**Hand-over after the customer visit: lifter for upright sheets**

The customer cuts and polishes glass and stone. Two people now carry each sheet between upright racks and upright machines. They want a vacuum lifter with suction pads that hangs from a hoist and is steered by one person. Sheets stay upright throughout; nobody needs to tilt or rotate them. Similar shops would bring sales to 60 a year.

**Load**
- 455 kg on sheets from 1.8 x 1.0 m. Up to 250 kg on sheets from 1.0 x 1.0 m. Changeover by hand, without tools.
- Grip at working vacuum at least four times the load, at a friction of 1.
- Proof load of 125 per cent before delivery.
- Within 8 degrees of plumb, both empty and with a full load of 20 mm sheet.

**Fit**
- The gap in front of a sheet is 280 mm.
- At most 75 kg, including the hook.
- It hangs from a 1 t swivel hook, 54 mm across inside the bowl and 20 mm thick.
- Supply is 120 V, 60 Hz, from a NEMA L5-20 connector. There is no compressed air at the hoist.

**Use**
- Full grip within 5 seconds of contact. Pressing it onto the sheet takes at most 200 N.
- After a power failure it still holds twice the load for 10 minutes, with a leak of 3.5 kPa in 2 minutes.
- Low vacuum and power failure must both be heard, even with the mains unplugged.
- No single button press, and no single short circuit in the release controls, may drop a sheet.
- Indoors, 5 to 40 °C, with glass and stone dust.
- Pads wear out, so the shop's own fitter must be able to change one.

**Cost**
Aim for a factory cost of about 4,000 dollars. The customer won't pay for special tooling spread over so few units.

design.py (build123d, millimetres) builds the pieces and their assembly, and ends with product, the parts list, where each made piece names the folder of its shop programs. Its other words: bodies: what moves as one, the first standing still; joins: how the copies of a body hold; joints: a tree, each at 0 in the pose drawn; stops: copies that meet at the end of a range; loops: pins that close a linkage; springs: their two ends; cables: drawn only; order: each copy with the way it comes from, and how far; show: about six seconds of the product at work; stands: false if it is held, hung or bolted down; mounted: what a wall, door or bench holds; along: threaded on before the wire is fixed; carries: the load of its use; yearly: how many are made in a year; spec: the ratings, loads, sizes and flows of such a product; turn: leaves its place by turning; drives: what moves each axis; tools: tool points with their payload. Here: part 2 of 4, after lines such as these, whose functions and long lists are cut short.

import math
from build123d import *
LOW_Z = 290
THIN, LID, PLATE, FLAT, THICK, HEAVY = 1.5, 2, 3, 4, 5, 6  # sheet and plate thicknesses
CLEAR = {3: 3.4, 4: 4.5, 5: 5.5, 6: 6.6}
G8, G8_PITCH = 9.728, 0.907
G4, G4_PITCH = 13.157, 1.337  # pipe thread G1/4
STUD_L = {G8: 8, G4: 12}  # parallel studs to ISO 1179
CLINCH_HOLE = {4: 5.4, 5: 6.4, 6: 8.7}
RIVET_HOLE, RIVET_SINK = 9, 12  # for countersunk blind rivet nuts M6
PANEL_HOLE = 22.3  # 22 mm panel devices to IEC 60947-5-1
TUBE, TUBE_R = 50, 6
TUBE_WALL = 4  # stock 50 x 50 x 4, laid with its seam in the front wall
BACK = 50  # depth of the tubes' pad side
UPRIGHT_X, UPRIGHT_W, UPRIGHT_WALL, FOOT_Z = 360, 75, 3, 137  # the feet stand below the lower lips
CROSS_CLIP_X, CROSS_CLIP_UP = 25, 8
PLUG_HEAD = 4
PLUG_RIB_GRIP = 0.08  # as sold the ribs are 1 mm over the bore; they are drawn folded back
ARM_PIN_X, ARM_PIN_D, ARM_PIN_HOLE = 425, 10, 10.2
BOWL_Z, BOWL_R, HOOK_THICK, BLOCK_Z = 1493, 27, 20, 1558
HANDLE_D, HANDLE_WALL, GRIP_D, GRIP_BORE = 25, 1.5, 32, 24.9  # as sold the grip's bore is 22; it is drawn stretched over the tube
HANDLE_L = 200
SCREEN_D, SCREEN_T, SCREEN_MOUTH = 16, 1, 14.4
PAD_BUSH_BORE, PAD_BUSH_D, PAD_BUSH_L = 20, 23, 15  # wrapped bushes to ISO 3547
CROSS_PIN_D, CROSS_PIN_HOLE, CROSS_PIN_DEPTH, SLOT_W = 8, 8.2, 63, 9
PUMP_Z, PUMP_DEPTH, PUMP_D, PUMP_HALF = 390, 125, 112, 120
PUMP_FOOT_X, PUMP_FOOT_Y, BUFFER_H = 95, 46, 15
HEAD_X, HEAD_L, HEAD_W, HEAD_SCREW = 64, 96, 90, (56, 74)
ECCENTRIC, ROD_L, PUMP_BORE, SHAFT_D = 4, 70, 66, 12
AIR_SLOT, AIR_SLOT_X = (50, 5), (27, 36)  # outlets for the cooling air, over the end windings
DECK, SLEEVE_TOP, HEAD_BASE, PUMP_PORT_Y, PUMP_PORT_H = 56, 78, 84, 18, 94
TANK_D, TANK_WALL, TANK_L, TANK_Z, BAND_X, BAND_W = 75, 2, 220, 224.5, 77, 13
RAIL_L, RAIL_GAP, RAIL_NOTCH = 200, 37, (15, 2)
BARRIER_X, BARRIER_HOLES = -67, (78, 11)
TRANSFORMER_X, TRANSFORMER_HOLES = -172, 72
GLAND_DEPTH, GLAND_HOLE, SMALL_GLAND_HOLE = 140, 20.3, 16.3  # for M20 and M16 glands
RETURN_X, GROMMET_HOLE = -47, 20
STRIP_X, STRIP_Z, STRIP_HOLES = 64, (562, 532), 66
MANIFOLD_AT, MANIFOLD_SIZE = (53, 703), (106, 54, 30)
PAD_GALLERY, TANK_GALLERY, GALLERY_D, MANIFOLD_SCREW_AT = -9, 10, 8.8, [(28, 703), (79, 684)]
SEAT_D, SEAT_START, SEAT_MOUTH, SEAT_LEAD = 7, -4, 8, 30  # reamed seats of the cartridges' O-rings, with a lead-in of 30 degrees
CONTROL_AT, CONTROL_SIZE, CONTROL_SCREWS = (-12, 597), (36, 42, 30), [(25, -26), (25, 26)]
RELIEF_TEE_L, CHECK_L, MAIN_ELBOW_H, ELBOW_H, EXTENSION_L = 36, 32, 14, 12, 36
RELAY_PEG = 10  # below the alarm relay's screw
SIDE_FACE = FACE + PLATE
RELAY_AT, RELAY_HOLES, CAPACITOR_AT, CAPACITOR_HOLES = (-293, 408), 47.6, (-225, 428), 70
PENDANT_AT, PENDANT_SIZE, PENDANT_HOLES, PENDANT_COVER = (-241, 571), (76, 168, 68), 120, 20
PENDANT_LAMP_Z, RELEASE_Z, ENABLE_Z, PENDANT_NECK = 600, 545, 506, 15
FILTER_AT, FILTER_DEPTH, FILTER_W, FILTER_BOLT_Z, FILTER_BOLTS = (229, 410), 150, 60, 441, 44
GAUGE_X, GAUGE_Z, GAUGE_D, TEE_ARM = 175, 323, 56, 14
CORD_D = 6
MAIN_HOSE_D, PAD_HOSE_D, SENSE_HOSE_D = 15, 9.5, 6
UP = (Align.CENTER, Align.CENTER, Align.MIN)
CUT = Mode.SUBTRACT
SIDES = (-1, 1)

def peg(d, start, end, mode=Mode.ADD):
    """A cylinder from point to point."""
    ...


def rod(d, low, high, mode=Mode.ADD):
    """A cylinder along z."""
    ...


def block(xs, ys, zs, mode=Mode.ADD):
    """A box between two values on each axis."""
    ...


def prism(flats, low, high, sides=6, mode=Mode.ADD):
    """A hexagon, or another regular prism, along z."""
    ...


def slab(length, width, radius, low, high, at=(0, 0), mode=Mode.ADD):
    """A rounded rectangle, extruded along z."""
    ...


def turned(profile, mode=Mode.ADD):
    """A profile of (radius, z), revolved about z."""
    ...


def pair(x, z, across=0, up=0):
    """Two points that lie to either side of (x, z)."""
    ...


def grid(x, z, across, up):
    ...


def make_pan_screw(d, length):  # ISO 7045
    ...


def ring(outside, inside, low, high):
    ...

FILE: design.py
def make_clinch_nut(d):
    body, high = {4: (7.9, 2), 5: (8.7, 2), 6: (11, 4)}[d]
    with BuildPart() as nut:
        rod(body, 0, high)
        rod(CLINCH_HOLE[d], -0.9, 0)
        Hole(d / 2)
    return nut.part


RIVET_BEHIND, RIVET_THREAD = 8.2, 6.5


def make_rivet_nut(wall):
    """As set: its neck has folded to a collar behind the wall."""
    body, low = RIVET_HOLE / 2, -wall - RIVET_BEHIND
    with BuildPart() as nut:
        turned([(0, 0), (RIVET_SINK / 2, 0), (body, body - RIVET_SINK / 2), (body, -wall), (6, -wall), (6, -wall - 1.2), (body, -wall - 1.2), (body, low), (0, low)])
        rod(7.2, low + RIVET_THREAD, 0, CUT)
        Hole(6 / 2)
    return nut.part


WASHER_T, TAG_T = 0.9, 0.8


def make_lock_washer():  # DIN 127 B M4, pressed flat
    with BuildPart() as washer:
        add(ring(7.6, 4.6, 0, WASHER_T))
        block((0, 4), (-0.15, 0.15), (0, WASHER_T), CUT)
    return washer.part


def make_earth_stud():
    with BuildPart() as stud:
        turned([(0, 0), (2, 0), (2, 9.5), (1.55, 10), (0, 10)])
    return stud.part


def make_earth_tag():
    with BuildPart() as tag:
        rod(8, 0, TAG_T)
        block((0, 8), (-1.7, 1.7), (0, TAG_T))
        peg(4, (6.5, 0, 2.1), (16, 0, 2.1))
        Hole(4.3 / 2)
    return tag.part


CROSS_PIN_L, CROSS_PIN_NECK, CROSS_PIN_TIP = 40, 2.6, 11


def make_cross_pin():
    """Shoulder screw ISO 7379. Its ground shoulder bears in both walls of the sleeve; it is only nipped up, with thread locker."""
    with BuildPart() as screw:
        rod(13, CROSS_PIN_L, CROSS_PIN_L + 5.5)
        chamfer(screw.edges().sort_by(Axis.Z)[-1], 0.5)
        prism(4, CROSS_PIN_L + 2.2, CROSS_PIN_L + 5.5, mode=CUT)
        rod(7.5, CROSS_PIN_L - 2, CROSS_PIN_L)
        rod(CROSS_PIN_D, 0, CROSS_PIN_L - 2)
        rod(4.6, -CROSS_PIN_NECK, 0)
        rod(6, -CROSS_PIN_TIP, -CROSS_PIN_NECK)
        chamfer(screw.edges().sort_by(Axis.Z)[0], 0.6)
    return screw.part


def make_pad_bush():
    inside, outside = PAD_BUSH_BORE / 2, PAD_BUSH_D / 2
    with BuildPart() as bush:
        turned([(inside + 0.3, 0), (outside - 0.4, 0), (outside, 1), (outside, PAD_BUSH_L - 1), (outside - 0.4, PAD_BUSH_L), (inside + 0.3, PAD_BUSH_L), (inside, PAD_BUSH_L - 0.3), (inside, 0.3)])
        block((0, PAD_BUSH_D), (-0.15, 0.15), (0, PAD_BUSH_L), CUT)  # the joint lies at the side, out of the load
    return bush.part


BALL_D, BALL_OUT, RING_EYE, RING_R = 4, 0.7, 10, 12
BALL_AT = (ARM_PIN_D / 2 + BALL_OUT - BALL_D / 2, 0, -TUBE - 1.5)  # it rises out of the pin where the grip ends


def make_arm_pin():
    with BuildPart() as pin:
        rod(ARM_PIN_D, -TUBE - 9.5, 13)
        chamfer(pin.edges().filter_by(GeomType.CIRCLE), 1.2)
        rod(14, 0, 3)
        for side in SIDES:
            block((side * 2.5, side * 6), (-6, 6), (3, 13), CUT)
        peg(3.1, (-5, 0, RING_EYE), (5, 0, RING_EYE), CUT)
        peg(BALL_D + 0.1, (-3, 0, BALL_AT[2]), (ARM_PIN_D / 2, 0, BALL_AT[2]), CUT)
    return pin.part


def make_pin_ball():
    with BuildPart() as ball:
        Sphere(BALL_D / 2)
    return ball.part


def make_pin_ring():
    with BuildPart() as loop:
        with Locations((0, -RING_R, RING_EYE)):
            Torus(RING_R, 1)
    return loop.part


def tube_plug(length, width, wall):
    with BuildPart() as plug:
        slab(length, width, TUBE_R, 0, PLUG_HEAD)
        fillet(plug.faces().sort_by(Axis.Z)[-1].edges(), 1.6)
        slab(length - 2 * wall - 2.4, width - 2 * wall - 2.4, 1, -17, 0)
        for k in range(1, 5):
            slab(length - 2 * wall + PLUG_RIB_GRIP, width - 2 * wall + PLUG_RIB_GRIP, TUBE_R - wall + PLUG_RIB_GRIP / 2, -3.7 * k, 0.9 - 3.7 * k)
        slab(length - 2 * wall - 5.6, width - 2 * wall - 5.6, 1, -17, 0, mode=CUT)
    return plug.part


def make_arm_plug():
    return tube_plug(TUBE, TUBE, TUBE_WALL)


def make_foot_plug():
    return tube_plug(UPRIGHT_W, TUBE, UPRIGHT_WALL)


def make_grip():
    with BuildPart() as grip:
        Cylinder(GRIP_D / 2, HANDLE_L - 2)
        fillet(grip.edges().filter_by(GeomType.CIRCLE), 1.5)
        Hole(GRIP_BORE / 2)
    return grip.part


P_CLIP_D = 10  # diameter of the cable, pipe or hose that it holds
P_CLIP_W = 15  # width of the steel band
P_CLIP_T = 1  # thickness of the band
P_CLIP_LINER = 1.8  # thickness of the rubber under the band
P_CLIP_BEND = 1.5  # inner radius of the upper leg's bend
P_CLIP_HOLE = 6.4  # screw hole
P_CLIP_HX = 14.5  # from the bundle's axis to the screw
P_CLIP_END = 22.0  # from the bundle's axis to the legs' end
P_CLIP_RUN = 5.65  # straight rubber on the lower leg
P_CLIP_ARC = 284  # how far the rubber goes round the loop
P_CLIP_WIDE = 17.4  # width over the rubber


def make_p_clip_band():
    r, b = P_CLIP_D / 2 + P_CLIP_LINER + P_CLIP_T / 2, P_CLIP_BEND + P_CLIP_T / 2  # to the middle of the band: the loop, the upper leg's bend
    zl, zu = r + P_CLIP_T / 2, 1.5 * P_CLIP_T + 0.2
    fall = math.asin((zl - zu - b) / (r + b))
    xb = (r + b) * math.cos(fall)
    deg = math.degrees(fall)
    with BuildPart() as band:
        with BuildLine(Plane.XZ) as path:
            Line((P_CLIP_END, P_CLIP_T / 2), (0, P_CLIP_T / 2))
            CenterArc((0, zl), r, -90, -270 - deg)
            CenterArc((xb, zu + b), b, 180 - deg, 90 + deg)
            Line((xb, zu), (P_CLIP_END, zu))
        with BuildSketch(Plane(origin=(P_CLIP_END, 0, P_CLIP_T / 2), x_dir=(0, 1, 0), z_dir=(-1, 0, 0))):
            Rectangle(P_CLIP_W, P_CLIP_T)
        sweep(path=path.line)
        with Locations((P_CLIP_HX, 0)):
            Cylinder(P_CLIP_HOLE / 2, 10, mode=Mode.SUBTRACT)
        fillet(band.edges().filter_by(Axis.Z).group_by(Axis.X)[-1], 0.4 * P_CLIP_W)  # the legs' rounded ends
    return band.part


def make_p_clip_liner():
    r = P_CLIP_D / 2 + P_CLIP_LINER  # the band's inside
    zl = r + P_CLIP_T
    with BuildPart() as liner:
        with BuildSketch(Plane.YZ) as channel:  # a channel that grips the band's edges
            with Locations((0, (P_CLIP_T + P_CLIP_LINER - 0.8) / 2)):
                Rectangle(P_CLIP_WIDE, P_CLIP_T + P_CLIP_LINER + 0.8)
            with Locations((0, P_CLIP_T / 2)):
                Rectangle(P_CLIP_W + 0.1, P_CLIP_T + 0.1, mode=Mode.SUBTRACT)
            with Locations((0, -0.5)):
                Rectangle(P_CLIP_W - 4, 1.2, mode=Mode.SUBTRACT)
        extrude(amount=P_CLIP_RUN)
        revolve(channel.sketch, axis=Axis((0, 0, zl), (0, 1, 0)), revolution_arc=P_CLIP_ARC)
        split(bisect_by=Plane.XY)  # the screw presses the lips flat on the face below
    return liner.part


def make_tank_band():
    """Worm-drive clamp round the tank and its rails; z is the tank's axis and y is up."""
    top = LOW_Z - TUBE / 2 - RAIL_NOTCH[1] - TANK_Z
    corner = RAIL_GAP / 2 + PLATE
    leave = math.atan2(top, corner) - math.acos(TANK_D / 2 / math.hypot(corner, top))  # where the band leaves the shell

    def loop(out):
        x, y = (TANK_D / 2 + out) * math.cos(leave), (TANK_D / 2 + out) * math.sin(leave)
        with BuildSketch() as outline:
            with BuildLine():
                ThreePointArc((-x, y), (0, -TANK_D / 2 - out), (x, y))
                Polyline((x, y), (corner + out / 2, top + out), (-corner - out / 2, top + out), (-x, y))
            make_face()
        return outline.sketch

    with BuildPart() as band:
        extrude(loop(0.7), amount=BAND_W / 2, both=True)
        block((TANK_D / 2 - 2, TANK_D / 2 + 4), (-9, 9), (-BAND_W / 2, BAND_W / 2))
        peg(10, (TANK_D / 2 + 6, -9, 0), (TANK_D / 2 + 6, 9, 0))
        peg(8, (TANK_D / 2 + 6, -15, 0), (TANK_D / 2 + 6, -9, 0))
        extrude(loop(0), amount=BAND_W, both=True, mode=CUT)
        with PolarLocations(TANK_D / 2, 16, -20, -75, endpoint=True):  # the slots that the worm runs in
            Box(3, 1.4, BAND_W / 2, mode=CUT)
    return band.part


def make_hose_clamp():
    """Worm-drive clamp on a main hose, which runs along x."""
    top = MAIN_HOSE_D / 2
    with BuildPart() as clamp:
        peg(MAIN_HOSE_D + 1.2, (-4, 0, 0), (4, 0, 0))
        block((-4, 4), (-6, 6), (top - 2, top + 3))
        peg(8, (0, -6, top + 4), (0, 6, top + 4))
        with BuildSketch(Plane.XZ.offset(-6)) as head:
            with Locations((0, top + 4)):
                RegularPolygon(7 / 2, 6, major_radius=False)
        extrude(head.sketch, amount=-5)
        peg(MAIN_HOSE_D - 0.4, (-4, 0, 0), (4, 0, 0), CUT)
    return clamp.part


HOSE_SPAN = (MAIN_HOSE_D + PAD_HOSE_D) / 2


def make_cable_tie():
    """Drawn about the thinner of its two hoses."""
    with BuildPart() as tie:
        for grow, mode in ((1.2, Mode.ADD), (0, CUT)):
            with BuildSketch() as loop:
                Circle(PAD_HOSE_D / 2 + grow)
                with Locations((HOSE_SPAN, 0)):
                    Circle(MAIN_HOSE_D / 2 + grow)
                Polygon((0, -PAD_HOSE_D / 2 - grow), (HOSE_SPAN, -MAIN_HOSE_D / 2 - grow), (HOSE_SPAN, MAIN_HOSE_D / 2 + grow), (0, PAD_HOSE_D / 2 + grow), align=None)
            extrude(loop.sketch, amount=2.4, both=True, mode=mode)
        block((HOSE_SPAN - 3, HOSE_SPAN + 3), (MAIN_HOSE_D / 2 + 0.5, MAIN_HOSE_D / 2 + 6), (-4, 4))
    return tie.part


def make_pump_buffer():
    with BuildPart() as buffer:
        rod(20, 0, BUFFER_H)
        rod(6, -13, BUFFER_H + 10)
    return buffer.part


# ---------------------------------------------------------------- Bought: fittings. A male thread points to -z from the port's face, and is made up with thread sealant.
BARB_TIP, MAIN_BARB_TIP = 22, 28


def barb(d, start, end):
    """A hose tail with three ridges."""
    way = Vector(end) - Vector(start)
    peg(d - 1.2, start, end)
    for k in (1, 2, 3):
        with Locations(Plane(Vector(end) - way * 0.24 * k, z_dir=way)):
            Cone(d / 2, d / 2 - 0.55, 0.2 * way.length, align=UP)


def barbed_fitting(thread, height, body, tail, tip, ways):
    with BuildPart() as fitting:
        rod(thread, -6, height)
        block((-body / 2, body / 2), (-body / 2, body / 2), (height - body / 2, height + body / 2))
        for side in ways:
            barb(tail, (side * body / 2, 0, height), (side * tip, 0, height))
            peg(tail - 3, (0, 0, height), (side * tip, 0, height), CUT)
        rod(tail - 2, -6, height + tail / 2, CUT)
    return fitting.part


def make_hose_elbow():
    return barbed_fitting(G8, ELBOW_H, 11, 7, BARB_TIP, [1])


def make_pad_tee():
    return barbed_fitting(G8, ELBOW_H, 11, 7, BARB_TIP, SIDES)


def make_pad_cross():
    """A pad tee with a third tail for the sense line; its 1 mm bore keeps the load on if that line is torn off."""
    with BuildPart() as fitting:
        add(make_pad_tee())
        barb(5, (0, 5.5, ELBOW_H), (0, BARB_TIP, ELBOW_H))
        peg(1, (0, 0, ELBOW_H), (0, BARB_TIP, ELBOW_H), CUT)
    return fitting.part


def make_main_elbow():
    return barbed_fitting(G4, MAIN_ELBOW_H, 16, 11, MAIN_BARB_TIP, [1])


def make_banjo_elbow():
    """Its hollow bolt turns and its tail stays, so it goes in where an elbow can't swing."""
    top = ELBOW_H + 5.5
    with BuildPart() as fitting:
        rod(G8, -STUD_L[G8], 0)
        rod(15, 0, top)
        prism(13, top, top + 4)
        barb(7, (7, 0, ELBOW_H), (BARB_TIP, 0, ELBOW_H))
        peg(4, (0, 0, ELBOW_H), (BARB_TIP, 0, ELBOW_H), CUT)
        rod(6, -STUD_L[G8], ELBOW_H + 3, CUT)
    return fitting.part


def straight_barb(tail):
    with BuildPart() as fitting:
        rod(G8, -STUD_L[G8], 0)
        prism(13, 0, 5)
        barb(tail, (0, 0, 5), (0, 0, BARB_TIP))
        Hole((tail - 3) / 2)
    return fitting.part


def make_hose_barb():
    return straight_barb(7)


def make_sense_barb():
    return straight_barb(5)


def make_ring_tee():
    """Two clips grip the ferrules of its run."""
    with BuildPart() as tee:
        Box(11, 11, 11)
        for side in SIDES:
            peg(10.4, (side * 5.5, 0, 0), (side * (CROSS_CLIP_X + 5), 0, 0))
            peg(9.6, (side * 7, 0, 0), (side * (CROSS_CLIP_X + 5), 0, 0), CUT)
        for way in (Vector(-1, 0, 0), Vector(1, 0, 0), Vector(0, 0, 1)):
            barb(7, way * 5.5, way * BARB_TIP)
        peg(4, (-BARB_TIP, 0, 0), (BARB_TIP, 0, 0), CUT)
        rod(3.8, 0, BARB_TIP, CUT)
    return tee.part


def in_line(thread, flats, length, branch=False):
    """A hexagon body with a male and a female end."""
    with BuildPart() as body:
        rod(thread, -6, 0)
        prism(flats, 0, length)
        if branch:
            peg(15, (0, 0, length / 2), (TEE_ARM, 0, length / 2))
            peg(G8, (TEE_ARM - 7, 0, length / 2), (TEE_ARM, 0, length / 2), CUT)
            peg(5, (0, 0, length / 2), (TEE_ARM, 0, length / 2), CUT)
        rod(thread, length - 9, length, CUT)
        Hole(thread / 2 - 2)
    return body.part


def make_pad_extension():
    return in_line(G8, 13, EXTENSION_L)


def make_pump_extension():
    return in_line(G4, 17, EXTENSION_L)


def make_check_valve():
    return in_line(G4, 19, CHECK_L)


def make_relief_tee():
    return in_line(G4, 17, RELIEF_TEE_L, True)


def make_relief_valve():
    with BuildPart() as valve:
        rod(G8, -6, 0)
        prism(14, 0, 8)
        rod(13, 8, 24)
        prism(10, 24, 29)
        rod(5, -6, 18, CUT)
        peg(3, (-7, 0, 15), (7, 0, 15), CUT)
    return valve.part


def make_muffler():
    with BuildPart() as muffler:
        rod(G8, -6, 0)
        prism(13, 0, 4)
        turned([(0, 4), (6, 4), (4, 20), (0, 20)])
        rod(5, -6, 16, CUT)
    return muffler.part


def screw_plug(thread):
    with BuildPart() as plug:
        rod(thread, -6, 0)
        prism(thread / 2, -4, 0, mode=CUT)
    return plug.part


SEAL_BORE, SEAL_CORD, GROOVE_D, GROOVE_W = 4.5, 1.5, 4.6, 2.1  # squeezed 20 % in the seat, and fills 70 % of its groove
SEAL_AT = -MANIFOLD_SIZE[1] / 2 - 1


def cartridge():
    """A valve's nose: it reaches through the pad gallery and seals in the seat before the tank gallery."""
    gallery = MANIFOLD_SIZE[1] / 2 + PAD_GALLERY
    rod(G8, -STUD_L[G8], 0)
    rod(5, -gallery - 6, -STUD_L[G8])
    rod(GROOVE_D, -gallery - 13, -gallery - 6)
    rod(SEAT_D - 0.1, SEAL_AT + GROOVE_W / 2, -gallery - 6)
    rod(SEAT_D - 0.1, -gallery - 13, SEAL_AT - GROOVE_W / 2)
    rod(3, -gallery - 13, 2 - gallery, CUT)
    peg(2.5, (0, -3, -gallery), (0, 3, -gallery), CUT)
    prism(14, 0, 6)


def make_nose_seal():
    with BuildPart() as seal:
        Torus((SEAL_BORE + SEAL_CORD) / 2, SEAL_CORD / 2)
    return seal.part


def make_tank_check_valve():
    with BuildPart() as valve:
        cartridge()
    return valve.part


def make_reserve_valve():
    with BuildPart() as valve:
        cartridge()
        rod(10, 6, 36)
        prism(12, 36, 41)
    return valve.part


def make_valve_coil():
    with BuildPart() as coil:
        rod(26, 0, 30)
        block((10, 17), (-8, 8), (8, 22))
        for side in SIDES:
            block((17, 24), (side * 4.6, side * 5.4), (12, 18))
        Hole(5)
    return coil.part


CONTROL_PORT_UP = 10


def make_control_valve():
    """Pump outlet above, pump inlet below, muffler and pads at the right."""
    x, y, z = CONTROL_SIZE[0] / 2, CONTROL_SIZE[1] / 2, CONTROL_SIZE[2] / 2
    with BuildPart() as valve:
        slab(2 * x, 2 * y, 2, 0, 2 * z)
        slab(x + 14, 2 * y + 20, 3, 0, PLATE, (x - 2, 0))
        rod(10, 2 * z, 2 * z + 30)
        prism(12, 2 * z + 30, 2 * z + 34)
        for side in SIDES:
            peg(G4, (0, side * y, z), (0, side * (y - 7), z), CUT)
            peg(6, (0, side * y, z), (0, side * 6, z), CUT)
            peg(G8, (x, side * CONTROL_PORT_UP, z), (x - 9, side * CONTROL_PORT_UP, z), CUT)
            peg(5, (x, side * CONTROL_PORT_UP, z), (0, side * CONTROL_PORT_UP, z), CUT)
        with Locations(*CONTROL_SCREWS):
            Hole(CLEAR[4] / 2)
    return valve.part


ARMING_Y, ARMING_W, ARMING_TAGS = -11.7, 6.4, (-14, -6)  # the second microswitch lies against the first


def make_vacuum_switch():
    """One diaphragm works two microswitches, each with its own setting screw."""
    with BuildPart() as switch:
        rod(G4, -STUD_L[G4], 0)
        prism(17, 0, 8)
        rod(28, 8, 42)
        block((-30, 14), (-10, 10), (42, 44))
        block((-30, 12), (8.5, 10), (44, 68))
        prism(9, 44, 48)
        rod(3, 48, 52)
        block((-3, 3), (ARMING_Y - 3, 3), (48, 49.5))
        peg(3, (0, ARMING_Y, 45), (0, ARMING_Y, 52))
        rod(5, -STUD_L[G4], 20, CUT)
    return switch.part


def make_microswitch():
    with BuildPart() as switch:
        block((-35, 14), (-8.5, 8.5), (52, 72))
        with Locations((-29, 0), (-10, 0), (8, 0)):
            rod(7, 72, 75)
    return switch.part


def make_arming_microswitch():
    with BuildPart() as switch:
        with Locations((0, ARMING_Y)):
            block((-16, 4), (-ARMING_W / 2, ARMING_W / 2), (52, 62))
            for x in ARMING_TAGS:
                block((x - 0.25, x + 0.25), (-1.4, 1.4), (62, 66))
    return switch.part


def make_filter_screen():
    with BuildPart() as screen:
        with BuildSketch():
            Circle(SCREEN_D / 2)
            with GridLocations(2.4, 2.4, 3, 3):
                Rectangle(1.8, 1.8, mode=CUT)
        extrude(amount=-SCREEN_T)
    return screen.part


COUPLER_L = 38


def make_coupler():
    """Self-sealing bulkhead socket with a release ring."""
    with BuildPart() as coupler:
        prism(16, 0, 7)
        turned([(0, 7), (7, 7), (7, 16), (9, 17), (9, 33), (7.5, 34), (7.5, COUPLER_L), (0, COUPLER_L)])
        rod(12, -9, 0)
        barb(7, (0, 0, -9), (0, 0, -26))
        rod(8.1, COUPLER_L - 16, COUPLER_L, CUT)
        Hole(2)
    return coupler.part


def make_coupler_plug():
    with BuildPart() as plug:
        rod(8, -15, 0)
        prism(12, 0, 6)
        barb(7, (0, 0, 6), (0, 0, BARB_TIP + 2))
        Hole(2)
    return plug.part


def panel_nut(thread, flats, high):
    with BuildPart() as nut:
        prism(flats, 0, high)
        Hole(thread / 2)
    return nut.part


STREET_REACH = FILTER_AT[0] - FILTER_W / 2 - GAUGE_X
NIPPLE_L = FILTER_AT[1] - GAUGE_Z - 2 * TEE_ARM


def make_street_elbow():
    with BuildPart() as elbow:
        rod(G8, -6, STREET_REACH)
        prism(13, 4, 10)
        block((-7, TEE_ARM), (-7, 7), (STREET_REACH - 7, STREET_REACH + 7))
        peg(G8, (TEE_ARM - 7, 0, STREET_REACH), (TEE_ARM, 0, STREET_REACH), CUT)
        peg(5.5, (0, 0, STREET_REACH), (TEE_ARM, 0, STREET_REACH), CUT)
        rod(6, -6, STREET_REACH + 3, CUT)
    return elbow.part


def make_gauge_pipe():
    return ring(G8, 6, -6, NIPPLE_L + 6)


def make_gauge_tee():
    with BuildPart() as tee:
        block((-7, 7), (-TEE_ARM, TEE_ARM), (-7, 7))
        rod(13.5, 0, TEE_ARM)
        for way in (Vector(0, -1, 0), Vector(0, 1, 0), Vector(0, 0, 1)):
            peg(G8, way * (TEE_ARM - 7), way * TEE_ARM, CUT)
        peg(6, (0, -TEE_ARM, 0), (0, TEE_ARM, 0), CUT)
        rod(4, 0, TEE_ARM, CUT)
    return tee.part


DIAL_H, GAUGE_H = 26, 33


def make_gauge_case():
    with BuildPart() as case:
        turned([(0, 8), (GAUGE_D / 2 - 4, 8), (GAUGE_D / 2 - 2, 10), (GAUGE_D / 2 - 2, 25), (GAUGE_D / 2, 25), (GAUGE_D / 2, GAUGE_H - 1), (GAUGE_D / 2 - 1, GAUGE_H),
                (GAUGE_D / 2 - 4, GAUGE_H), (GAUGE_D / 2 - 4, GAUGE_H - 0.5), (GAUGE_D / 2 - 2, GAUGE_H - 0.5), (GAUGE_D / 2 - 2, GAUGE_H - 2), (GAUGE_D / 2 - 3, GAUGE_H - 2), (GAUGE_D / 2 - 3, DIAL_H), (0, DIAL_H)])
        prism(12, 0, 8, 4)
        rod(G8, -6, 0)
        rod(2, -6, 12, CUT)
    return case.part


def make_gauge_dial():
    with BuildPart() as dial:
        rod(GAUGE_D - 6, DIAL_H, DIAL_H + 1)
        with BuildSketch(Plane.XY.offset(DIAL_H + 1)):
            with PolarLocations(0.36 * GAUGE_D, 16, -45, 270, endpoint=True):
                Rectangle(5, 0.9)
        extrude(amount=-0.6, mode=CUT)
        Hole(1.05)
    return dial.part


def make_gauge_hand():
    with BuildPart() as hand:
        with BuildSketch(Plane.XY.offset(DIAL_H + 1.5)):
            Circle(3)
            with Locations(Rotation(0, 0, -45)):
                Polygon((-10, -1.6), (21, -0.4), (21, 0.4), (-10, 1.6), align=None)
        extrude(amount=0.6)
        rod(2, DIAL_H, DIAL_H + 1.5)
    return hand.part


def make_gauge_window():
    with BuildPart() as window:
        rod(GAUGE_D - 4, GAUGE_H - 2, GAUGE_H - 0.5)
    return window.part


# ---------------------------------------------------------------- Bought: line filter, drawn upright about its ports
FILTER_REACH = FILTER_DEPTH - SIDE_FACE


def make_filter_head():
    x = FILTER_W / 2
    with BuildPart() as head:
        Box(FILTER_W, 54, 30)
        chamfer(head.edges().filter_by(Axis.Z), 13)
        rod(62, -46, -15)
        with PolarLocations(31.5, 16):
            rod(5, -46, -26, CUT)
        block((-x - 2, x + 2), (20, FILTER_REACH), (15, 17))  # bracket
        block((-x - 2, x + 2), (FILTER_REACH - LID, FILTER_REACH), (15, FILTER_BOLT_Z - FILTER_AT[1] + 13))
        for side in SIDES:
            peg(CLEAR[6], (side * FILTER_BOLTS / 2, FILTER_REACH - LID, FILTER_BOLT_Z - FILTER_AT[1]), (side * FILTER_BOLTS / 2, FILTER_REACH, FILTER_BOLT_Z - FILTER_AT[1]), CUT)
            peg(G8, (side * x, 0, 0), (side * (x - 8), 0, 0), CUT)
        rod(48, -46, -24, CUT)
        peg(6, (-x, 0, 0), (-16, 0, 0), CUT)
        peg(7, (-17, 0, 4), (-17, 0, -24), CUT)
        peg(6, (x, 0, 0), (0, 0, 0), CUT)
        rod(8, -24, 4, CUT)
    return head.part


def make_filter_gasket():
    return ring(47, 41, -26.25, -23.75)  # drawn before the bowl squeezes it


def make_filter_element():
    with BuildPart() as element:
        rod(22, -30, -24)
        rod(19, -100, -30)
        rod(13, -96, -24, CUT)
        with PolarLocations(8, 8):  # its pores, drawn as slits
            block((-3, 3), (-1.25, 1.25), (-94, -36), CUT)
    return element.part


def make_filter_bowl():
    with BuildPart() as bowl:
        turned([(24, -26), (24, -74), (22.5, -74), (22.5, -110), (16, -117), (0, -117), (0, -114.5), (15, -114.5), (20, -109), (20, -26)])
    return bowl.part


def make_filter_guard():
    with BuildPart() as guard:
        turned([(22.5, -74), (24.5, -74), (24.5, -111), (17, -119), (9, -119), (9, -126), (5, -128), (5, -134), (7, -134), (7, -140), (0, -140), (0, -117), (16, -117), (22.5, -110)])
        with Locations((0, 0, -85), (0, 0, -101)):
            with PolarLocations(23.5, 6):
                Box(6, 7, 10, mode=CUT)
    return guard.part


# ---------------------------------------------------------------- Bought: twin-head pump. x is the shaft; the left half is the right one turned about z.
STACK, TIE_Y, TIE_Z = 20, 48, 38
HEAD_SCREW_AT = grid(HEAD_X, 0, *HEAD_SCREW)
TIE_AT = grid(0, 0, 2 * TIE_Y, 2 * TIE_Z)


def along_shaft(d, start, end, mode=Mode.ADD, y=0, z=0):
    peg(d, (start, y, z), (end, y, z), mode)


def shaft_ring(outside, inside, start, end, y=0):
    with BuildPart() as part:
        along_shaft(outside, start, end, y=y)
        along_shaft(inside, start, end, CUT, y)
    return part.part


def make_pump_crankcase():
    foot = BACK + BUFFER_H - PUMP_DEPTH
    with BuildPart() as case:
        along_shaft(PUMP_D, STACK, PUMP_HALF - 4)
        slab(80, 86, 8, 30, DECK, (HEAD_X, 0))
        for side in SIDES:
            slab(22, 20, 4, foot, -24, (PUMP_FOOT_X, side * PUMP_FOOT_Y))
            peg(6, (PUMP_FOOT_X, side * PUMP_FOOT_Y, foot), (PUMP_FOOT_X, side * PUMP_FOOT_Y, foot + 12), CUT)
        for y, z in TIE_AT:
            along_shaft(13, STACK, STACK + 10, y=y, z=z)
            along_shaft(5, STACK, STACK + 10, CUT, y, z)
        along_shaft(PUMP_D - 8, STACK, 41, CUT)
        along_shaft(PUMP_D - 8, 45, PUMP_HALF, CUT)
        along_shaft(38, 41, 51)  # bearing boss
        along_shaft(28, 41, 49, CUT)
        along_shaft(23, 49, 51, CUT)
        for y, z in grid(0, 0, 50, 50):  # cooling air passes the bulkhead
            along_shaft(20, 41, 45, CUT, y, z)
        for way in ((0, 1, 0), (0, -1, 0), (0, 0, -1)):  # cooling slots above, below and behind
            with BuildSketch(Plane((0, 0, 0), x_dir=(1, 0, 0), z_dir=way)) as slots:
                with Locations(*[(x, 0) for x in AIR_SLOT_X]):
                    SlotOverall(*AIR_SLOT, rotation=90)
            extrude(slots.sketch, amount=PUMP_D, mode=CUT)
        peg(PUMP_BORE, (HEAD_X, 0, 44), (HEAD_X, 0, DECK), CUT)
        with Locations(*HEAD_SCREW_AT):
            rod(5, DECK - 10, DECK, CUT)
    return case.part


def make_pump_stator():
    with BuildPart() as stator:
        along_shaft(PUMP_D - 2, -STACK, STACK)
        peg(14, (-12, 50, 0), (-12, PUMP_D / 2 + 3, 0))  # lead exit
        along_shaft(61, -STACK, STACK, CUT)
    return stator.part


def make_pump_winding():
    with BuildPart() as winding:
        along_shaft(96, STACK, STACK + 17)
        along_shaft(65, STACK, STACK + 17, CUT)
        fillet(winding.faces().sort_by(Axis.X)[-1].edges(), 6)
    return winding.part


def make_pump_rotor():
    with BuildPart() as rotor:
        along_shaft(SHAFT_D, -108, 108)
        along_shaft(16, -41, 41)
        along_shaft(60.2, -STACK, STACK)
        along_shaft(54, -STACK - 6, STACK + 6)
    return rotor.part


def make_pump_eccentric():
    with BuildPart() as eccentric:
        along_shaft(25, HEAD_X - 6, HEAD_X + 7, y=ECCENTRIC)
        along_shaft(44, HEAD_X + 7, HEAD_X + 15, y=-2 * ECCENTRIC)  # counterweight
        along_shaft(SHAFT_D, HEAD_X - 6, HEAD_X + 15, CUT)
    return eccentric.part


def make_pump_piston():
    """A rocking piston: rod and crown are one piece, drawn about the big end."""
    with BuildPart() as piston:
        with Locations((0, 0, ROD_L)):
            Sphere(PUMP_BORE / 2 - 0.05)
            Box(PUMP_BORE, PUMP_BORE, 5, mode=Mode.INTERSECT)
        block((-5, 5), (-7, 7), (0, ROD_L))
        along_shaft(55, -6, 6)
        along_shaft(47, -6, 6, CUT)
    return piston.part


def make_pump_fan():
    with BuildPart() as fan:
        along_shaft(26, 94, 108)
        for k in range(9):
            with Locations(Rotation(40 * k, 0, 0) * Location((101, 0, 28), (0, 0, 40))):
                Box(1.5, 14, 36)
        along_shaft(SHAFT_D, 94, 108, CUT)
    return fan.part

def make_pump_grille():
    with BuildPart() as grille:
        with BuildSketch(Plane.YZ.offset(PUMP_HALF - 4)):
            for radius in (PUMP_D / 2, 44, 34, 24):
                Circle(radius)
                Circle(radius - (6 if radius > 44 else 4), mode=CUT)
            Circle(14)
            with PolarLocations(0, 3, angular_range=180):
                Rectangle(PUMP_D - 6, 4)
        extrude(amount=4)
    return grille.part


def make_pump_sleeve():
    with BuildPart() as sleeve:
        peg(PUMP_BORE + 8, (HEAD_X, 0, DECK), (HEAD_X, 0, SLEEVE_TOP))
        peg(PUMP_BORE, (HEAD_X, 0, DECK), (HEAD_X, 0, SLEEVE_TOP), CUT)
    return sleeve.part


def make_pump_valve_plate():
    with BuildPart() as plate:
        slab(HEAD_L, HEAD_W, 16, SLEEVE_TOP, HEAD_BASE, (HEAD_X, 0))
        with Locations(*HEAD_SCREW_AT):
            Hole(2.7)
        with Locations(*pair(HEAD_X, 0, up=2 * PUMP_PORT_Y)):
            Hole(4)
    return plate.part


def make_pump_head():
    inner, outer = HEAD_X - HEAD_L / 2, HEAD_X + HEAD_L / 2
    with BuildPart() as head:
        slab(HEAD_L - 14, 60, 7, HEAD_BASE, 104, (HEAD_X, 0))
        fillet(head.faces().sort_by(Axis.Z)[-1].edges(), 3)
        slab(HEAD_L, HEAD_W, 16, HEAD_BASE, HEAD_BASE + 8, (HEAD_X, 0))
        with Locations((HEAD_X, 0, 104)):
            with GridLocations(0, 7, 1, 8):
                Box(HEAD_L - 28, 2.5, 6, align=UP)
            Cylinder(7, 6, align=UP)
        for side in SIDES:
            along_shaft(19, inner, outer, y=side * PUMP_PORT_Y, z=PUMP_PORT_H)
            block((inner + 14, outer - 14), (side * 2, side * 26), (HEAD_BASE, 100), CUT)  # inlet and outlet rooms
            along_shaft(9, inner, outer, CUT, side * PUMP_PORT_Y, PUMP_PORT_H)
            along_shaft(12, inner, inner + 6, CUT, side * PUMP_PORT_Y, PUMP_PORT_H)
            along_shaft(G4, outer - 9, outer, CUT, side * PUMP_PORT_Y, PUMP_PORT_H)
        with Locations(*HEAD_SCREW_AT):
            Hole(2.7)
    return head.part


def make_pump_tube():
    return shaft_ring(12, 9, HEAD_L / 2 - HEAD_X - 6, HEAD_X - HEAD_L / 2 + 6)


def make_pump_tie_rod():
    with BuildPart() as tie:
        along_shaft(5, -STACK - 10, STACK + 10)
        for side in SIDES:
            along_shaft(8, side * (STACK + 10), side * (STACK + 14))
    return tie.part


# ---------------------------------------------------------------- Bought: electrical parts. A panel's front face is z = 0.
def gland(thread, flats, high, cable):
    with BuildPart() as body:
        rod(flats + 3, 7, high)
        fillet(body.edges().sort_by(Axis.Z)[-1], 3)
        with PolarLocations(flats / 2 + 2, 12):
            rod(3, 7, high - 5, CUT)
        rod(flats - 4, 5, 7)
        prism(flats, 0, 5)
        rod(thread, -8, 0)
        Hole(cable / 2)
    return body.part


ELBOW_GLAND_UP, ELBOW_GLAND_OUT = 22, 28


def make_elbow_gland():
    with BuildPart() as body:
        rod(20, -8, 0)
        prism(25, 0, 4)
        rod(22, 4, ELBOW_GLAND_UP)
        peg(26, (-13, 0, ELBOW_GLAND_UP), (14, 0, ELBOW_GLAND_UP))
        peg(35, (14, 0, ELBOW_GLAND_UP), (ELBOW_GLAND_OUT, 0, ELBOW_GLAND_UP))
        fillet(body.faces().sort_by(Axis.X)[-1].edges(), 4)
        rod(14, -8, ELBOW_GLAND_UP + 4, CUT)
        peg(15, (-8, 0, ELBOW_GLAND_UP), (20, 0, ELBOW_GLAND_UP), CUT)
        peg(8.2, (0, 0, ELBOW_GLAND_UP), (ELBOW_GLAND_OUT, 0, ELBOW_GLAND_UP), CUT)
    return body.part


def make_hose_grommet():
    hole, bore = GROMMET_HOLE / 2, 7.6
    with BuildPart() as body:
        turned([(bore, 2), (hole + 2, 2), (hole + 2, 0), (hole, 0), (hole, -THIN), (hole + 2, -THIN), (hole + 2, -THIN - 2), (bore, -THIN - 2)])
    return body.part


BUSH_HOLE = 12.7  # panel hole, diameter
BUSH_FLATS = 11.4  # panel hole, across its two flats
BUSH_PANEL = 2.4  # thickest panel; the thinnest is 0.8
BUSH_HEAD = 15.7  # head, largest width
BUSH_HEAD_T = 6.6  # head stands out from the panel
BUSH_LENGTH = 16.5  # length in all
BUSH_CORD_W = 7.2  # cord width
BUSH_CORD_H = 7.2  # cord height; equal to the width if round


def make_cord_bushing():
    tail, corner = BUSH_LENGTH - BUSH_HEAD_T, min(BUSH_CORD_W, BUSH_CORD_H) / 2 - 0.01
    with BuildPart() as bushing:
        Cylinder(BUSH_HOLE / 2 - 0.1, BUSH_PANEL + 0.1, align=(Align.CENTER, Align.CENTER, Align.MAX))
        with Locations((0, 0, -tail)):
            Cone(BUSH_HOLE / 2 - 0.9, BUSH_HOLE / 2 + 0.5, tail - BUSH_PANEL - 0.1, align=(Align.CENTER, Align.CENTER, Align.MIN))  # snaps behind the panel
        Box(2 * BUSH_HOLE, BUSH_FLATS - 0.2, 2 * BUSH_LENGTH, mode=Mode.INTERSECT)
        with BuildSketch():
            Circle(BUSH_HEAD / 2)
            Rectangle(BUSH_HEAD, BUSH_FLATS + 2.4, mode=Mode.INTERSECT)
        extrude(amount=BUSH_HEAD_T)
        fillet(bushing.faces().sort_by(Axis.Z)[-1].edges(), 0.8)
        with BuildSketch(Plane.XY.offset(-tail)):
            RectangleRounded(BUSH_CORD_W, BUSH_CORD_H, corner)
        extrude(amount=BUSH_LENGTH, mode=Mode.SUBTRACT)
        for y, z in ((0.5, -tail), (-0.5, -0.35 * tail), (0.5, 0.4 * BUSH_HEAD_T)):
            with BuildSketch(Plane.XY.offset(z)):
                with Locations((0, y)):
                    RectangleRounded(BUSH_CORD_W, BUSH_CORD_H, corner)
            extrude(amount=0.4 * tail, mode=Mode.SUBTRACT)  # what stays between are the ridges that bend and grip the cord
        with Locations((0, 0, -tail)):
            Box(2 * BUSH_HOLE, 0.3, tail, align=(Align.CENTER, Align.CENTER, Align.MIN), mode=Mode.SUBTRACT)  # split between the halves
        with Locations((0, 0, 0)):
            Box(BUSH_HEAD, 0.3, BUSH_HEAD_T, align=(Align.MAX, Align.CENTER, Align.MIN), mode=Mode.SUBTRACT)  # the other side of the head is the hinge
    return bushing.part


def make_pendant_socket():
    with BuildPart() as socket:
        prism(26, 0, 4)
        rod(20, -10, 16)
    return socket.part


PENDANT_PLUG_L = 66


def make_pendant_plug():
    with BuildPart() as plug:
        turned([(10, 6), (14, 6), (14, 22), (12, 23), (12, 34), (13.5, 35), (13.5, 46), (10, 50), (10, 54), (13, 54), (13, 60), (7, PENDANT_PLUG_L), (0, PENDANT_PLUG_L), (0, 16), (10, 16)])
    return plug.part


def bezel():
    turned([(0, 0), (17.5, 0), (17.5, 7), (15.5, 10), (0, 10)])
    rod(22, -16, 0)


def make_lamp_body():
    with BuildPart() as body:
        bezel()
        rod(21, -38, -16)
        with GridLocations(12, 0, 2, 1):
            rod(6, -40, -38)
    return body.part


def make_lamp_lens():
    with BuildPart() as lens:
        rod(29, 10, 21)
        fillet(lens.edges().sort_by(Axis.Z)[-1], 7)
    return lens.part


def make_operator_head():
    with BuildPart() as head:
        bezel()
        rod(25.2, 2, 10, CUT)
    return head.part


def make_legend_plate():
    with BuildPart() as plate:
        slab(38, 42, 2, 0, 1)
        Hole(PANEL_HOLE / 2)
    return plate.part


def make_selector_knob():
    with BuildPart() as knob:
        with BuildSketch(Plane.XY.offset(11)):
            RectangleRounded(28, 8, 3.5, rotation=45)
        extrude(amount=14, taper=3)
        rod(25, 2, 11)
    return knob.part


def make_release_button():
    with BuildPart() as button:
        rod(25, 6, 12)
        fillet(button.edges().sort_by(Axis.Z)[-1], 1)
    return button.part


def make_contact_block():
    """Screws onto the head from behind the panel."""
    with BuildPart() as contacts:
        rod(29, -16, 0)
        block((-15, 15), (-18, 18), (-38, -16))
        with GridLocations(0, 26, 1, 2):
            rod(6, -40, -38)
        rod(22, -15, 0, CUT)
    return contacts.part


def make_breaker():
    with BuildPart() as breaker:
        block((-14, 14), (-6.5, 6.5), (-32, 0))
        rod(10, 0, 8)
        rod(5, 8, 12)
        for side in SIDES:
            block((side * 8.6, side * 9.4), (-3, 3), (-40, -32))
    return breaker.part


def make_breaker_boot():
    with BuildPart() as boot:
        rod(12, 3, 13)
        fillet(boot.edges().sort_by(Axis.Z)[-1], 4)
        prism(14, 0, 3)
        rod(10, 0, 6.5, CUT)
        rod(5.5, 6.5, 11, CUT)
    return boot.part


STRIP_H, POLES, POLE_PITCH, POLE_ROW = 12, 4, 11, 6


def make_terminal_strip():
    """Barrier strip with threaded inserts underneath; each pole has two screws."""
    with BuildPart() as strip:
        slab(76, 22, 2, 0, STRIP_H - 3)
        with Locations((0, 0, STRIP_H - 3)):
            with GridLocations(POLE_PITCH, 0, POLES + 1, 1):
                Box(1.5, 22, 6, align=UP)
            with GridLocations(POLE_PITCH, 2 * POLE_ROW, POLES, 2):
                Cylinder(3.3, 3, align=UP)
        with GridLocations(STRIP_HOLES, 0, 2, 1):
            rod(4, 0, 7.5, CUT)
    return strip.part


WAYS, WAY_PITCH, PLUG_ROW, SOCKET_H, LID_PLUG_H = 9, 7.62, -5, 18, 30
CATCH_Y, CATCH_Z, CATCH = PLUG_ROW - 6, 15, 0.6


def plug_nose(play, mode=Mode.ADD):
    """One corner is cut off as a key."""
    x, y, key = WAYS * WAY_PITCH / 2 + play, 4.4 + play, 4
    with BuildSketch(Plane.XY.offset(STRIP_H - 3)) as outline:
        with Locations((0, PLUG_ROW)):
            Polygon((-x, -y), (x - key, -y), (x, key - y), (x, y), (-x, y), align=None)
    extrude(outline.sketch, amount=SOCKET_H - STRIP_H + 3, mode=mode)


def make_barrier_strip():
    """The lid's half of a pluggable strip: a row of screws for the lid's own wires, and a keyed socket for the box's loom."""
    with BuildPart() as strip:
        slab(88, 22, 2, 0, STRIP_H - 3)
        with Locations((0, POLE_ROW, STRIP_H - 3)):
            with GridLocations(WAY_PITCH, 0, WAYS + 1, 1):
                Box(1.2, 10, 6, align=UP)
            with GridLocations(WAY_PITCH, 0, WAYS, 1):
                Cylinder(2.8, 3, align=UP)
        slab(74, 12, 1, STRIP_H - 3, SOCKET_H, (0, PLUG_ROW))
        block((-6, 6), (CATCH_Y - CATCH, CATCH_Y), (CATCH_Z, SOCKET_H))  # the ridge for the plug's latch
        plug_nose(0.1, CUT)
        with GridLocations(*BARRIER_HOLES, 2, 2):
            rod(3, 0, 7.5, CUT)
    return strip.part


def make_lid_plug():
    with BuildPart() as plug:
        slab(74, 12, 1, SOCKET_H, LID_PLUG_H, (0, PLUG_ROW))
        plug_nose(0)
        with BuildSketch(Plane.YZ) as latch:
            with Locations((CATCH_Y - 0.1, CATCH_Z - 0.1)):
                top = LID_PLUG_H - CATCH_Z
                Polygon((0, 0), (-CATCH, 0), (-CATCH, top - 3), (1, top - 3), (1, top), (-CATCH - 1.2, top), (-CATCH - 1.2, -3), (-CATCH, -3), (0, -1), align=None)
        extrude(latch.sketch, amount=5, both=True)
        with Locations((0, PLUG_ROW)):
            with GridLocations(WAY_PITCH, 0, WAYS, 1):
                rod(4, LID_PLUG_H - 1, LID_PLUG_H, CUT)
    return plug.part


TRANSFORMER_TAGS = (-15, -5, 5, 15)


def make_transformer():  # core EI 60 x 21
    with BuildPart() as transformer:
        slab(TRANSFORMER_HOLES + 12, 21, 4, 0, 1.5)
        block((-30, 30), (-10.5, 10.5), (0, 51))
        slab(39, 44, 6, 11, 40)
        for y in TRANSFORMER_TAGS:
            block((10, 31), (y - 2.4, y + 2.4), (29.6, 30.4))
        with GridLocations(TRANSFORMER_HOLES, 0, 2, 1):
            rod(CLEAR[4], 0, 1.5, CUT)
    return transformer.part


SOLID_STATE_RELAY_L = 60  # length
SOLID_STATE_RELAY_W = 45  # width
SOLID_STATE_RELAY_H = 23  # height
SOLID_STATE_RELAY_BASE = 3  # metal base's thickness
SOLID_STATE_RELAY_PITCH = 47.6  # between the two mounting holes
SOLID_STATE_RELAY_HOLE = 4.5  # mounting hole, and slot at the other end
SOLID_STATE_RELAY_TY = 12.7  # terminals, from the middle line
SOLID_STATE_RELAY_M1 = 4  # mains terminal screws, M
SOLID_STATE_RELAY_M2 = 3  # control terminal screws, M


def make_solid_state_relay_base():
    with BuildPart() as base:
        with Locations((0, 0, SOLID_STATE_RELAY_BASE / 2)):
            Box(SOLID_STATE_RELAY_L, SOLID_STATE_RELAY_W, SOLID_STATE_RELAY_BASE)
        fillet(base.edges().filter_by(Axis.Z), 2)
        with Locations((-SOLID_STATE_RELAY_PITCH / 2, 0, SOLID_STATE_RELAY_BASE), (SOLID_STATE_RELAY_PITCH / 2, 0, SOLID_STATE_RELAY_BASE)):
            Hole(SOLID_STATE_RELAY_HOLE / 2)
        with Locations((SOLID_STATE_RELAY_PITCH / 2 + 10, 0, SOLID_STATE_RELAY_BASE / 2)):
            Box(20, SOLID_STATE_RELAY_HOLE, SOLID_STATE_RELAY_BASE, mode=Mode.SUBTRACT)
    return base.part


def make_solid_state_relay_body():
    tall = SOLID_STATE_RELAY_H - SOLID_STATE_RELAY_BASE
    seat = SOLID_STATE_RELAY_BASE + 0.55 * tall  # the terminals' level
    with BuildPart() as body:
        with Locations((0, 0, SOLID_STATE_RELAY_BASE + tall / 2)):
            Box(SOLID_STATE_RELAY_L - 1, SOLID_STATE_RELAY_W - 1, tall)
        fillet(body.edges().filter_by(Axis.Z), 2)
        fillet(body.faces().sort_by(Axis.Z)[-1].edges(), 0.8)
        for end in (-1, 1):
            with Locations((end * SOLID_STATE_RELAY_PITCH / 2, 0, SOLID_STATE_RELAY_BASE + tall / 2)):  # room for the mounting screw's head
                Cylinder(SOLID_STATE_RELAY_HOLE + 0.5, tall, mode=Mode.SUBTRACT)
            with Locations((end * (SOLID_STATE_RELAY_PITCH / 2 + 10), 0, SOLID_STATE_RELAY_BASE + tall / 2)):
                Box(20, 2 * SOLID_STATE_RELAY_HOLE + 1, tall, mode=Mode.SUBTRACT)
            with Locations(*[(end * (SOLID_STATE_RELAY_PITCH / 2 + 3), side * SOLID_STATE_RELAY_TY, seat + 10) for side in (-1, 1)]):
                Box(17, 11, 20, mode=Mode.SUBTRACT)
        with Locations((8, 0, SOLID_STATE_RELAY_H)):
            Cylinder(1.5, 2, mode=Mode.SUBTRACT)
    return body.part


def make_solid_state_relay_terminals():
    seat = SOLID_STATE_RELAY_BASE + 0.55 * (SOLID_STATE_RELAY_H - SOLID_STATE_RELAY_BASE)
    with BuildPart() as terminals:
        for end, size in ((-1, SOLID_STATE_RELAY_M1), (1, SOLID_STATE_RELAY_M2)):
            for side in (-1, 1):
                with Locations((end * (SOLID_STATE_RELAY_PITCH / 2 + 0.5), side * SOLID_STATE_RELAY_TY, seat + 0.5)):
                    Box(10, 9, 1)
                with Locations((end * (SOLID_STATE_RELAY_PITCH / 2 + 0.5), side * SOLID_STATE_RELAY_TY, seat + 1 + 0.35 * size)):
                    Cylinder(size, 0.7 * size)
                with Locations((end * (SOLID_STATE_RELAY_PITCH / 2 + 0.5), side * SOLID_STATE_RELAY_TY, seat + 1 + 0.7 * size)):
                    Box(0.3 * size, 1.3 * size, 0.6 * size, mode=Mode.SUBTRACT)
                    Box(1.3 * size, 0.3 * size, 0.6 * size, mode=Mode.SUBTRACT)
    return terminals.part


def make_solid_state_relay_lamp():
    with BuildPart() as lamp:
        with Locations((8, 0, SOLID_STATE_RELAY_H - 0.5)):
            Cylinder(1.5, 1)
    return lamp.part


def make_run_capacitor():
    with BuildPart() as capacitor:
        slab(34, 58, 3, 0, 44)
        slab(14, CAPACITOR_HOLES + 12, 5, 0, PLATE)
        with GridLocations(0, 24, 1, 2):
            block((-3, 3), (-0.4, 0.4), (44, 52))
        with GridLocations(0, CAPACITOR_HOLES, 1, 2):
            rod(CLEAR[4], 0, PLATE, CUT)
    return capacitor.part


PENDANT_SPLIT = PENDANT_SIZE[2] - PENDANT_COVER
PENDANT_AXIS = 28
PENDANT_CORNERS = grid(0, 0, 50, 144)


def make_pendant_case():
    width, height, _ = PENDANT_SIZE
    top = height / 2 + PENDANT_NECK
    with BuildPart() as case:
        slab(width, height, 6, 0, PENDANT_SPLIT)
        peg(38, (0, height / 2 - 1, PENDANT_AXIS), (0, top, PENDANT_AXIS))
        slab(width - 6, height - 6, 3, 3, PENDANT_SPLIT, mode=CUT)
        peg(20, (0, height / 2 - 4, PENDANT_AXIS), (0, top, PENDANT_AXIS), CUT)
        with Locations(*PENDANT_CORNERS):
            rod(9, 3, PENDANT_SPLIT)
            rod(4, PENDANT_SPLIT - 12, PENDANT_SPLIT, CUT)
        with GridLocations(0, PENDANT_HOLES, 1, 2):
            rod(11, 3, 13)
            rod(5, 0, 11, CUT)
    return case.part


def make_pendant_cover():
    width, height, depth = PENDANT_SIZE
    with BuildPart() as cover:
        slab(width, height, 6, PENDANT_SPLIT, depth)
        fillet(cover.faces().sort_by(Axis.Z)[-1].edges(), 2.5)
        slab(width - 6, height - 6, 3, PENDANT_SPLIT, depth - LID, mode=CUT)
        with Locations(*[(x, y, depth) for x, y in PENDANT_CORNERS]):
            rod(11, -PENDANT_COVER, -1)
            CounterBoreHole(CLEAR[4] / 2, 4.3, 4)
        with Locations(*[(0, z - PENDANT_AT[1]) for z in (PENDANT_LAMP_Z, RELEASE_Z)]):
            Hole(PANEL_HOLE / 2)
        with Locations((0, ENABLE_Z - PENDANT_AT[1])):
            Hole(SMALL_GLAND_HOLE / 2)
    return cover.part


def make_enable_housing():
    with BuildPart() as housing:
        slab(30, 26, 2, 0, 8)
        slab(12.2, 18.2, 1, 2, 8, mode=CUT)
        rod(16, -28, 0)
        with GridLocations(8, 0, 2, 1):
            block((-0.4, 0.4), (-2, 2), (-34, -28))
    return housing.part


def make_enable_button():
    with BuildPart() as button:
        slab(12, 18, 1, 5, 10)
    return button.part


def make_plug_clamp():
    """Cord end of a twist-lock plug or connector; the lead enters at z = 0."""
    with BuildPart() as clamp:
        rod(45, -22, 0)
        fillet(clamp.edges().sort_by(Axis.Z)[-1], 6)
        for side in SIDES:
            peg(9.5, (side * 14, -24, -12), (side * 14, -13, -12), CUT)
            add(Location((side * 14, -13, -12), (90, 0, 0)) * make_pan_screw(4, 8))  # the two screws that draw its jaws shut
        rod(8.2, -22, 0, CUT)
        peg(CORD_D + 0.2, (-24, 0, -12), (24, 0, -12), CUT)  # the gap between the clamp's jaws
    return clamp.part


def make_plug_body():
    with BuildPart() as body:
        rod(46, -60, -22)
        with PolarLocations(24, 14):
            rod(4, -56, -22, CUT)
    return body.part


def make_plug_face():
    with BuildPart() as face:
        rod(39, -64, -60)
    return face.part


def make_plug_blades():  # NEMA L5-20P
    with BuildPart() as blades:
        rod(26, -65, -64)
        with PolarLocations(11, 3, 90):
            block((-0.8, 0.8), (-3.5, 3.5), (-81, -65))
    return blades.part


def make_connector_face():  # NEMA L5-20R
    with BuildPart() as face:
        rod(44, -92, -60)
        with PolarLocations(11, 3, 90):
            block((-1.1, 1.1), (-5, 5), (-92, -72), CUT)
    return face.part


def make_tie_cord():
    """Hangs the mating connector on the handle's lower stand-off; drawn about the connector."""
    with BuildPart() as cord:
        with BuildLine() as way:
            Spline((-42, 0, -12), (-22, 0, -12), (0, 0, -12), (14, 0, -12), (24, 1, -12), (32, 12, -18), (18, 28, -36), (-12, 27, -70), (-46, 12, -90), (-80, 4, -72), (-88, 0, -42), (-68, 0, -18), (-44, 0, -12))
        with BuildSketch(Plane(way.line @ 0, z_dir=way.line % 0)):
            Circle(CORD_D / 2)
        sweep(path=way.line)
    return cord.part


# ---------------------------------------------------------------- Bought: low-vacuum and power-failure alarm
BUZZER_BEZEL, BUZZER_RING, BUZZER_L, BUZZER_TAG = 2, (21, 17), 30, 5
ALARM_RELAY_H, ALARM_RELAY_TAG_L = 36, 6
ALARM_RELAY_TAGS = {"A1": (-6, 9), "A2": (6, 9), "11": (0, 0), "12": (-6, -9), "14": (6, -9)}  # to EN 50005: coil, common, break and make contact
TEST_D, TEST_HEAD, TEST_TRAVEL, TEST_L, TEST_TAG, TEST_NUT = 12, 1.5, 1.5, 23, 2.5, (-5, -2)
BATTERY_SIZE, BATTERY_H, BATTERY_PITCH = (26.5, 17.5, 46.2), 48.5, 12.7  # 6LR61 to IEC 60086-2, at its largest: case, height over the terminals, their pitch
BATTERY_HOLDER_SIZE, BATTERY_PLAY = (34, 24, 58), 0.2
DRAWER_W, DRAWER_H, DRAWER_BEZEL, DRAWER_FRONT, DRAWER_CATCH = 30, 20, 1.5, 4.5, -12
CONTACT_T, CONTACT_PRELOAD, BATTERY_TAG_Y, BATTERY_TAG_END = 0.3, 0.3, 8, -63  # the holder's contact strips


def make_buzzer():
    with BuildPart() as buzzer:
        rod(25, 0, BUZZER_BEZEL)
        chamfer(buzzer.edges().sort_by(Axis.Z)[-1], 0.8)
        rod(22, -12, 0)
        rod(20, 6 - BUZZER_L, -12)
        with GridLocations(0, 2 * BUZZER_TAG, 1, 2):
            block((-1.4, 1.4), (-0.25, 0.25), (-BUZZER_L, 6 - BUZZER_L))
        add(make_buzzer_ring(), mode=CUT)
        with PolarLocations(4.5, 6):  # sound holes
            rod(2.5, -2, BUZZER_BEZEL, CUT)
    return buzzer.part


def make_buzzer_ring():
    return ring(*BUZZER_RING, BUZZER_BEZEL - 1, BUZZER_BEZEL)


def make_alarm_relay():
    """One screw draws its tapped core against the wall, and a peg keeps it from turning."""
    with BuildPart() as case:
        slab(21.5, 28, 1.5, 0, ALARM_RELAY_H)
        peg(3, (0, RELAY_PEG, -THIN), (0, RELAY_PEG, 0))
        chamfer(case.edges().sort_by(Axis.Z)[0], 0.5)
        with Locations(*ALARM_RELAY_TAGS.values()):
            block((-1.4, 1.4), (-0.25, 0.25), (ALARM_RELAY_H, ALARM_RELAY_H + ALARM_RELAY_TAG_L))
        rod(4, 0, 8, CUT)
    return case.part


def make_test_housing():
    with BuildPart() as housing:
        rod(14, 0, TEST_HEAD)
        chamfer(housing.edges().sort_by(Axis.Z)[-1], 0.8)
        rod(TEST_D, -12, 0)
        rod(TEST_D - 2, 5 - TEST_L, -12)
        with GridLocations(2 * TEST_TAG, 0, 2, 1):
            block((-0.25, 0.25), (-1.1, 1.1), (-TEST_L, 5 - TEST_L))
        rod(9.2, -1 - TEST_TRAVEL, TEST_HEAD, CUT)
    return housing.part


def make_test_button():
    with BuildPart() as button:
        rod(9, -1, TEST_HEAD + 0.3)
        fillet(button.edges().sort_by(Axis.Z)[-1], 0.25)
    return button.part


def make_test_nut():
    with BuildPart() as nut:
        prism(14, *TEST_NUT)
        rod(TEST_D + 0.08, *TEST_NUT, CUT)
    return nut.part


def make_battery():
    with BuildPart() as battery:
        slab(*BATTERY_SIZE[:2], 2.2, 0, BATTERY_SIZE[2])
        chamfer(battery.faces().filter_by(Plane.XY).edges(), 0.5)
    return battery.part


def make_battery_terminals():
    with BuildPart() as terminals:
        with Locations((BATTERY_PITCH / 2, 0)):  # plus
            rod(5.8, BATTERY_SIZE[2], BATTERY_H)
        with BuildSketch(Plane.XY.offset(BATTERY_SIZE[2])):
            with Locations((-BATTERY_PITCH / 2, 0)):
                RegularPolygon(4.3, 6)
                Circle(3, mode=CUT)
        extrude(amount=BATTERY_H - BATTERY_SIZE[2])
    return terminals.part


def make_battery_contact():
    """A sprung strip that ends in a solder tag; drawn before the battery presses it back."""
    y, tip, root = BATTERY_TAG_Y, CONTACT_PRELOAD - DRAWER_FRONT - BATTERY_H, 2.5 - BATTERY_HOLDER_SIZE[2]
    with BuildPart() as strip:
        with BuildSketch(Plane.YZ):
            Polygon((y, BATTERY_TAG_END), (y, root), (4, tip), (-4, tip), (-4, tip - CONTACT_T), (3.9, tip - CONTACT_T), (y - CONTACT_T, root - CONTACT_T / 2), (y - CONTACT_T, BATTERY_TAG_END), align=None)
        extrude(amount=2.5, both=True)
    return strip.part


def make_battery_holder():
    """Snaps into the wall by a barbed tongue on each side."""
    width, height, length = BATTERY_HOLDER_SIZE
    catch = -THIN - BATTERY_PLAY
    with BuildPart() as holder:
        slab(width, height, 2, -length, 0)
        chamfer(holder.faces().sort_by(Axis.Z)[0].edges(), 0.8)
        slab(width + 4, height + 4, 2, 0, DRAWER_BEZEL)
        slab(DRAWER_W + 2 * BATTERY_PLAY, DRAWER_H + 2 * BATTERY_PLAY, 1, 2 - length, DRAWER_BEZEL, mode=CUT)
        block((-width, width), (-5, 5), (catch - 15, 0), CUT)
        with BuildSketch(Plane.XZ):
            with Locations((width / 2, catch)):
                Polygon((-1.8, 0), (-1.8, -15), (-0.8, -15), (-0.8, -3), (1, 0), align=None)
            mirror(about=Plane.YZ)
        extrude(amount=4, both=True)
        block((-5, 5), (-height / 2, 0), (DRAWER_CATCH - 4, DRAWER_CATCH), CUT)  # the window for the drawer's catch
        with GridLocations(BATTERY_PITCH, 0, 2, 1):
            block((-1, 1), (BATTERY_SIZE[1] / 2 + BATTERY_PLAY, height / 2), (-BATTERY_H, -DRAWER_FRONT - 2))  # two ribs keep the battery down
            add(make_battery_contact(), mode=CUT)
    return holder.part


def make_battery_drawer():
    """Open on top. A tongue in its floor clicks into the holder, and it pulls out by the nail groove in its front."""
    bay, floor, under, rear = BATTERY_SIZE[0] / 2 + 0.5, -BATTERY_SIZE[1] / 2, -DRAWER_H / 2, -DRAWER_FRONT - BATTERY_SIZE[2] - 0.5
    with BuildPart() as drawer:
        slab(DRAWER_W, DRAWER_H, 1, rear - 1.2, DRAWER_BEZEL)
        chamfer(drawer.faces().sort_by(Axis.Z)[0].edges(), 0.5)
        block((-bay, bay), (floor, DRAWER_H), (rear, -DRAWER_FRONT), CUT)
        for side, notch in zip(SIDES, (9.6, 6.6)):  # the notches take the terminals one way round only
            with Locations((side * BATTERY_PITCH / 2, 0)):
                block((-notch / 2, notch / 2), (-notch / 2, DRAWER_H), (rear - 2, rear), CUT)
        block((-9, 9), (-6, 2), (1.5 - DRAWER_FRONT, DRAWER_BEZEL), CUT)
        block((-9, 9), (2, 5), (1.5 - DRAWER_FRONT, 0), CUT)
        block((-5, 5), (under, floor), (DRAWER_CATCH - 14, DRAWER_CATCH + 1), CUT)
        with BuildSketch(Plane.YZ):
            with Locations((0, DRAWER_CATCH)):
                Polygon((floor - 0.6, 0), (under, 0), (under - 0.8, -0.5), (under, -3), (under, -14), (floor, -14), align=None)
        extrude(amount=4, both=True)
    return drawer.part


# ---------------------------------------------------------------- Bought: hook and sling, drawn about the centre of the hook's bowl
SHANK_D, BLOCK_LOW = 20, BLOCK_Z - BOWL_Z
HOOK_BACK = 26  # depth of the section under the load
LATCH_X, LATCH_Z = 12, BLOCK_LOW - 15
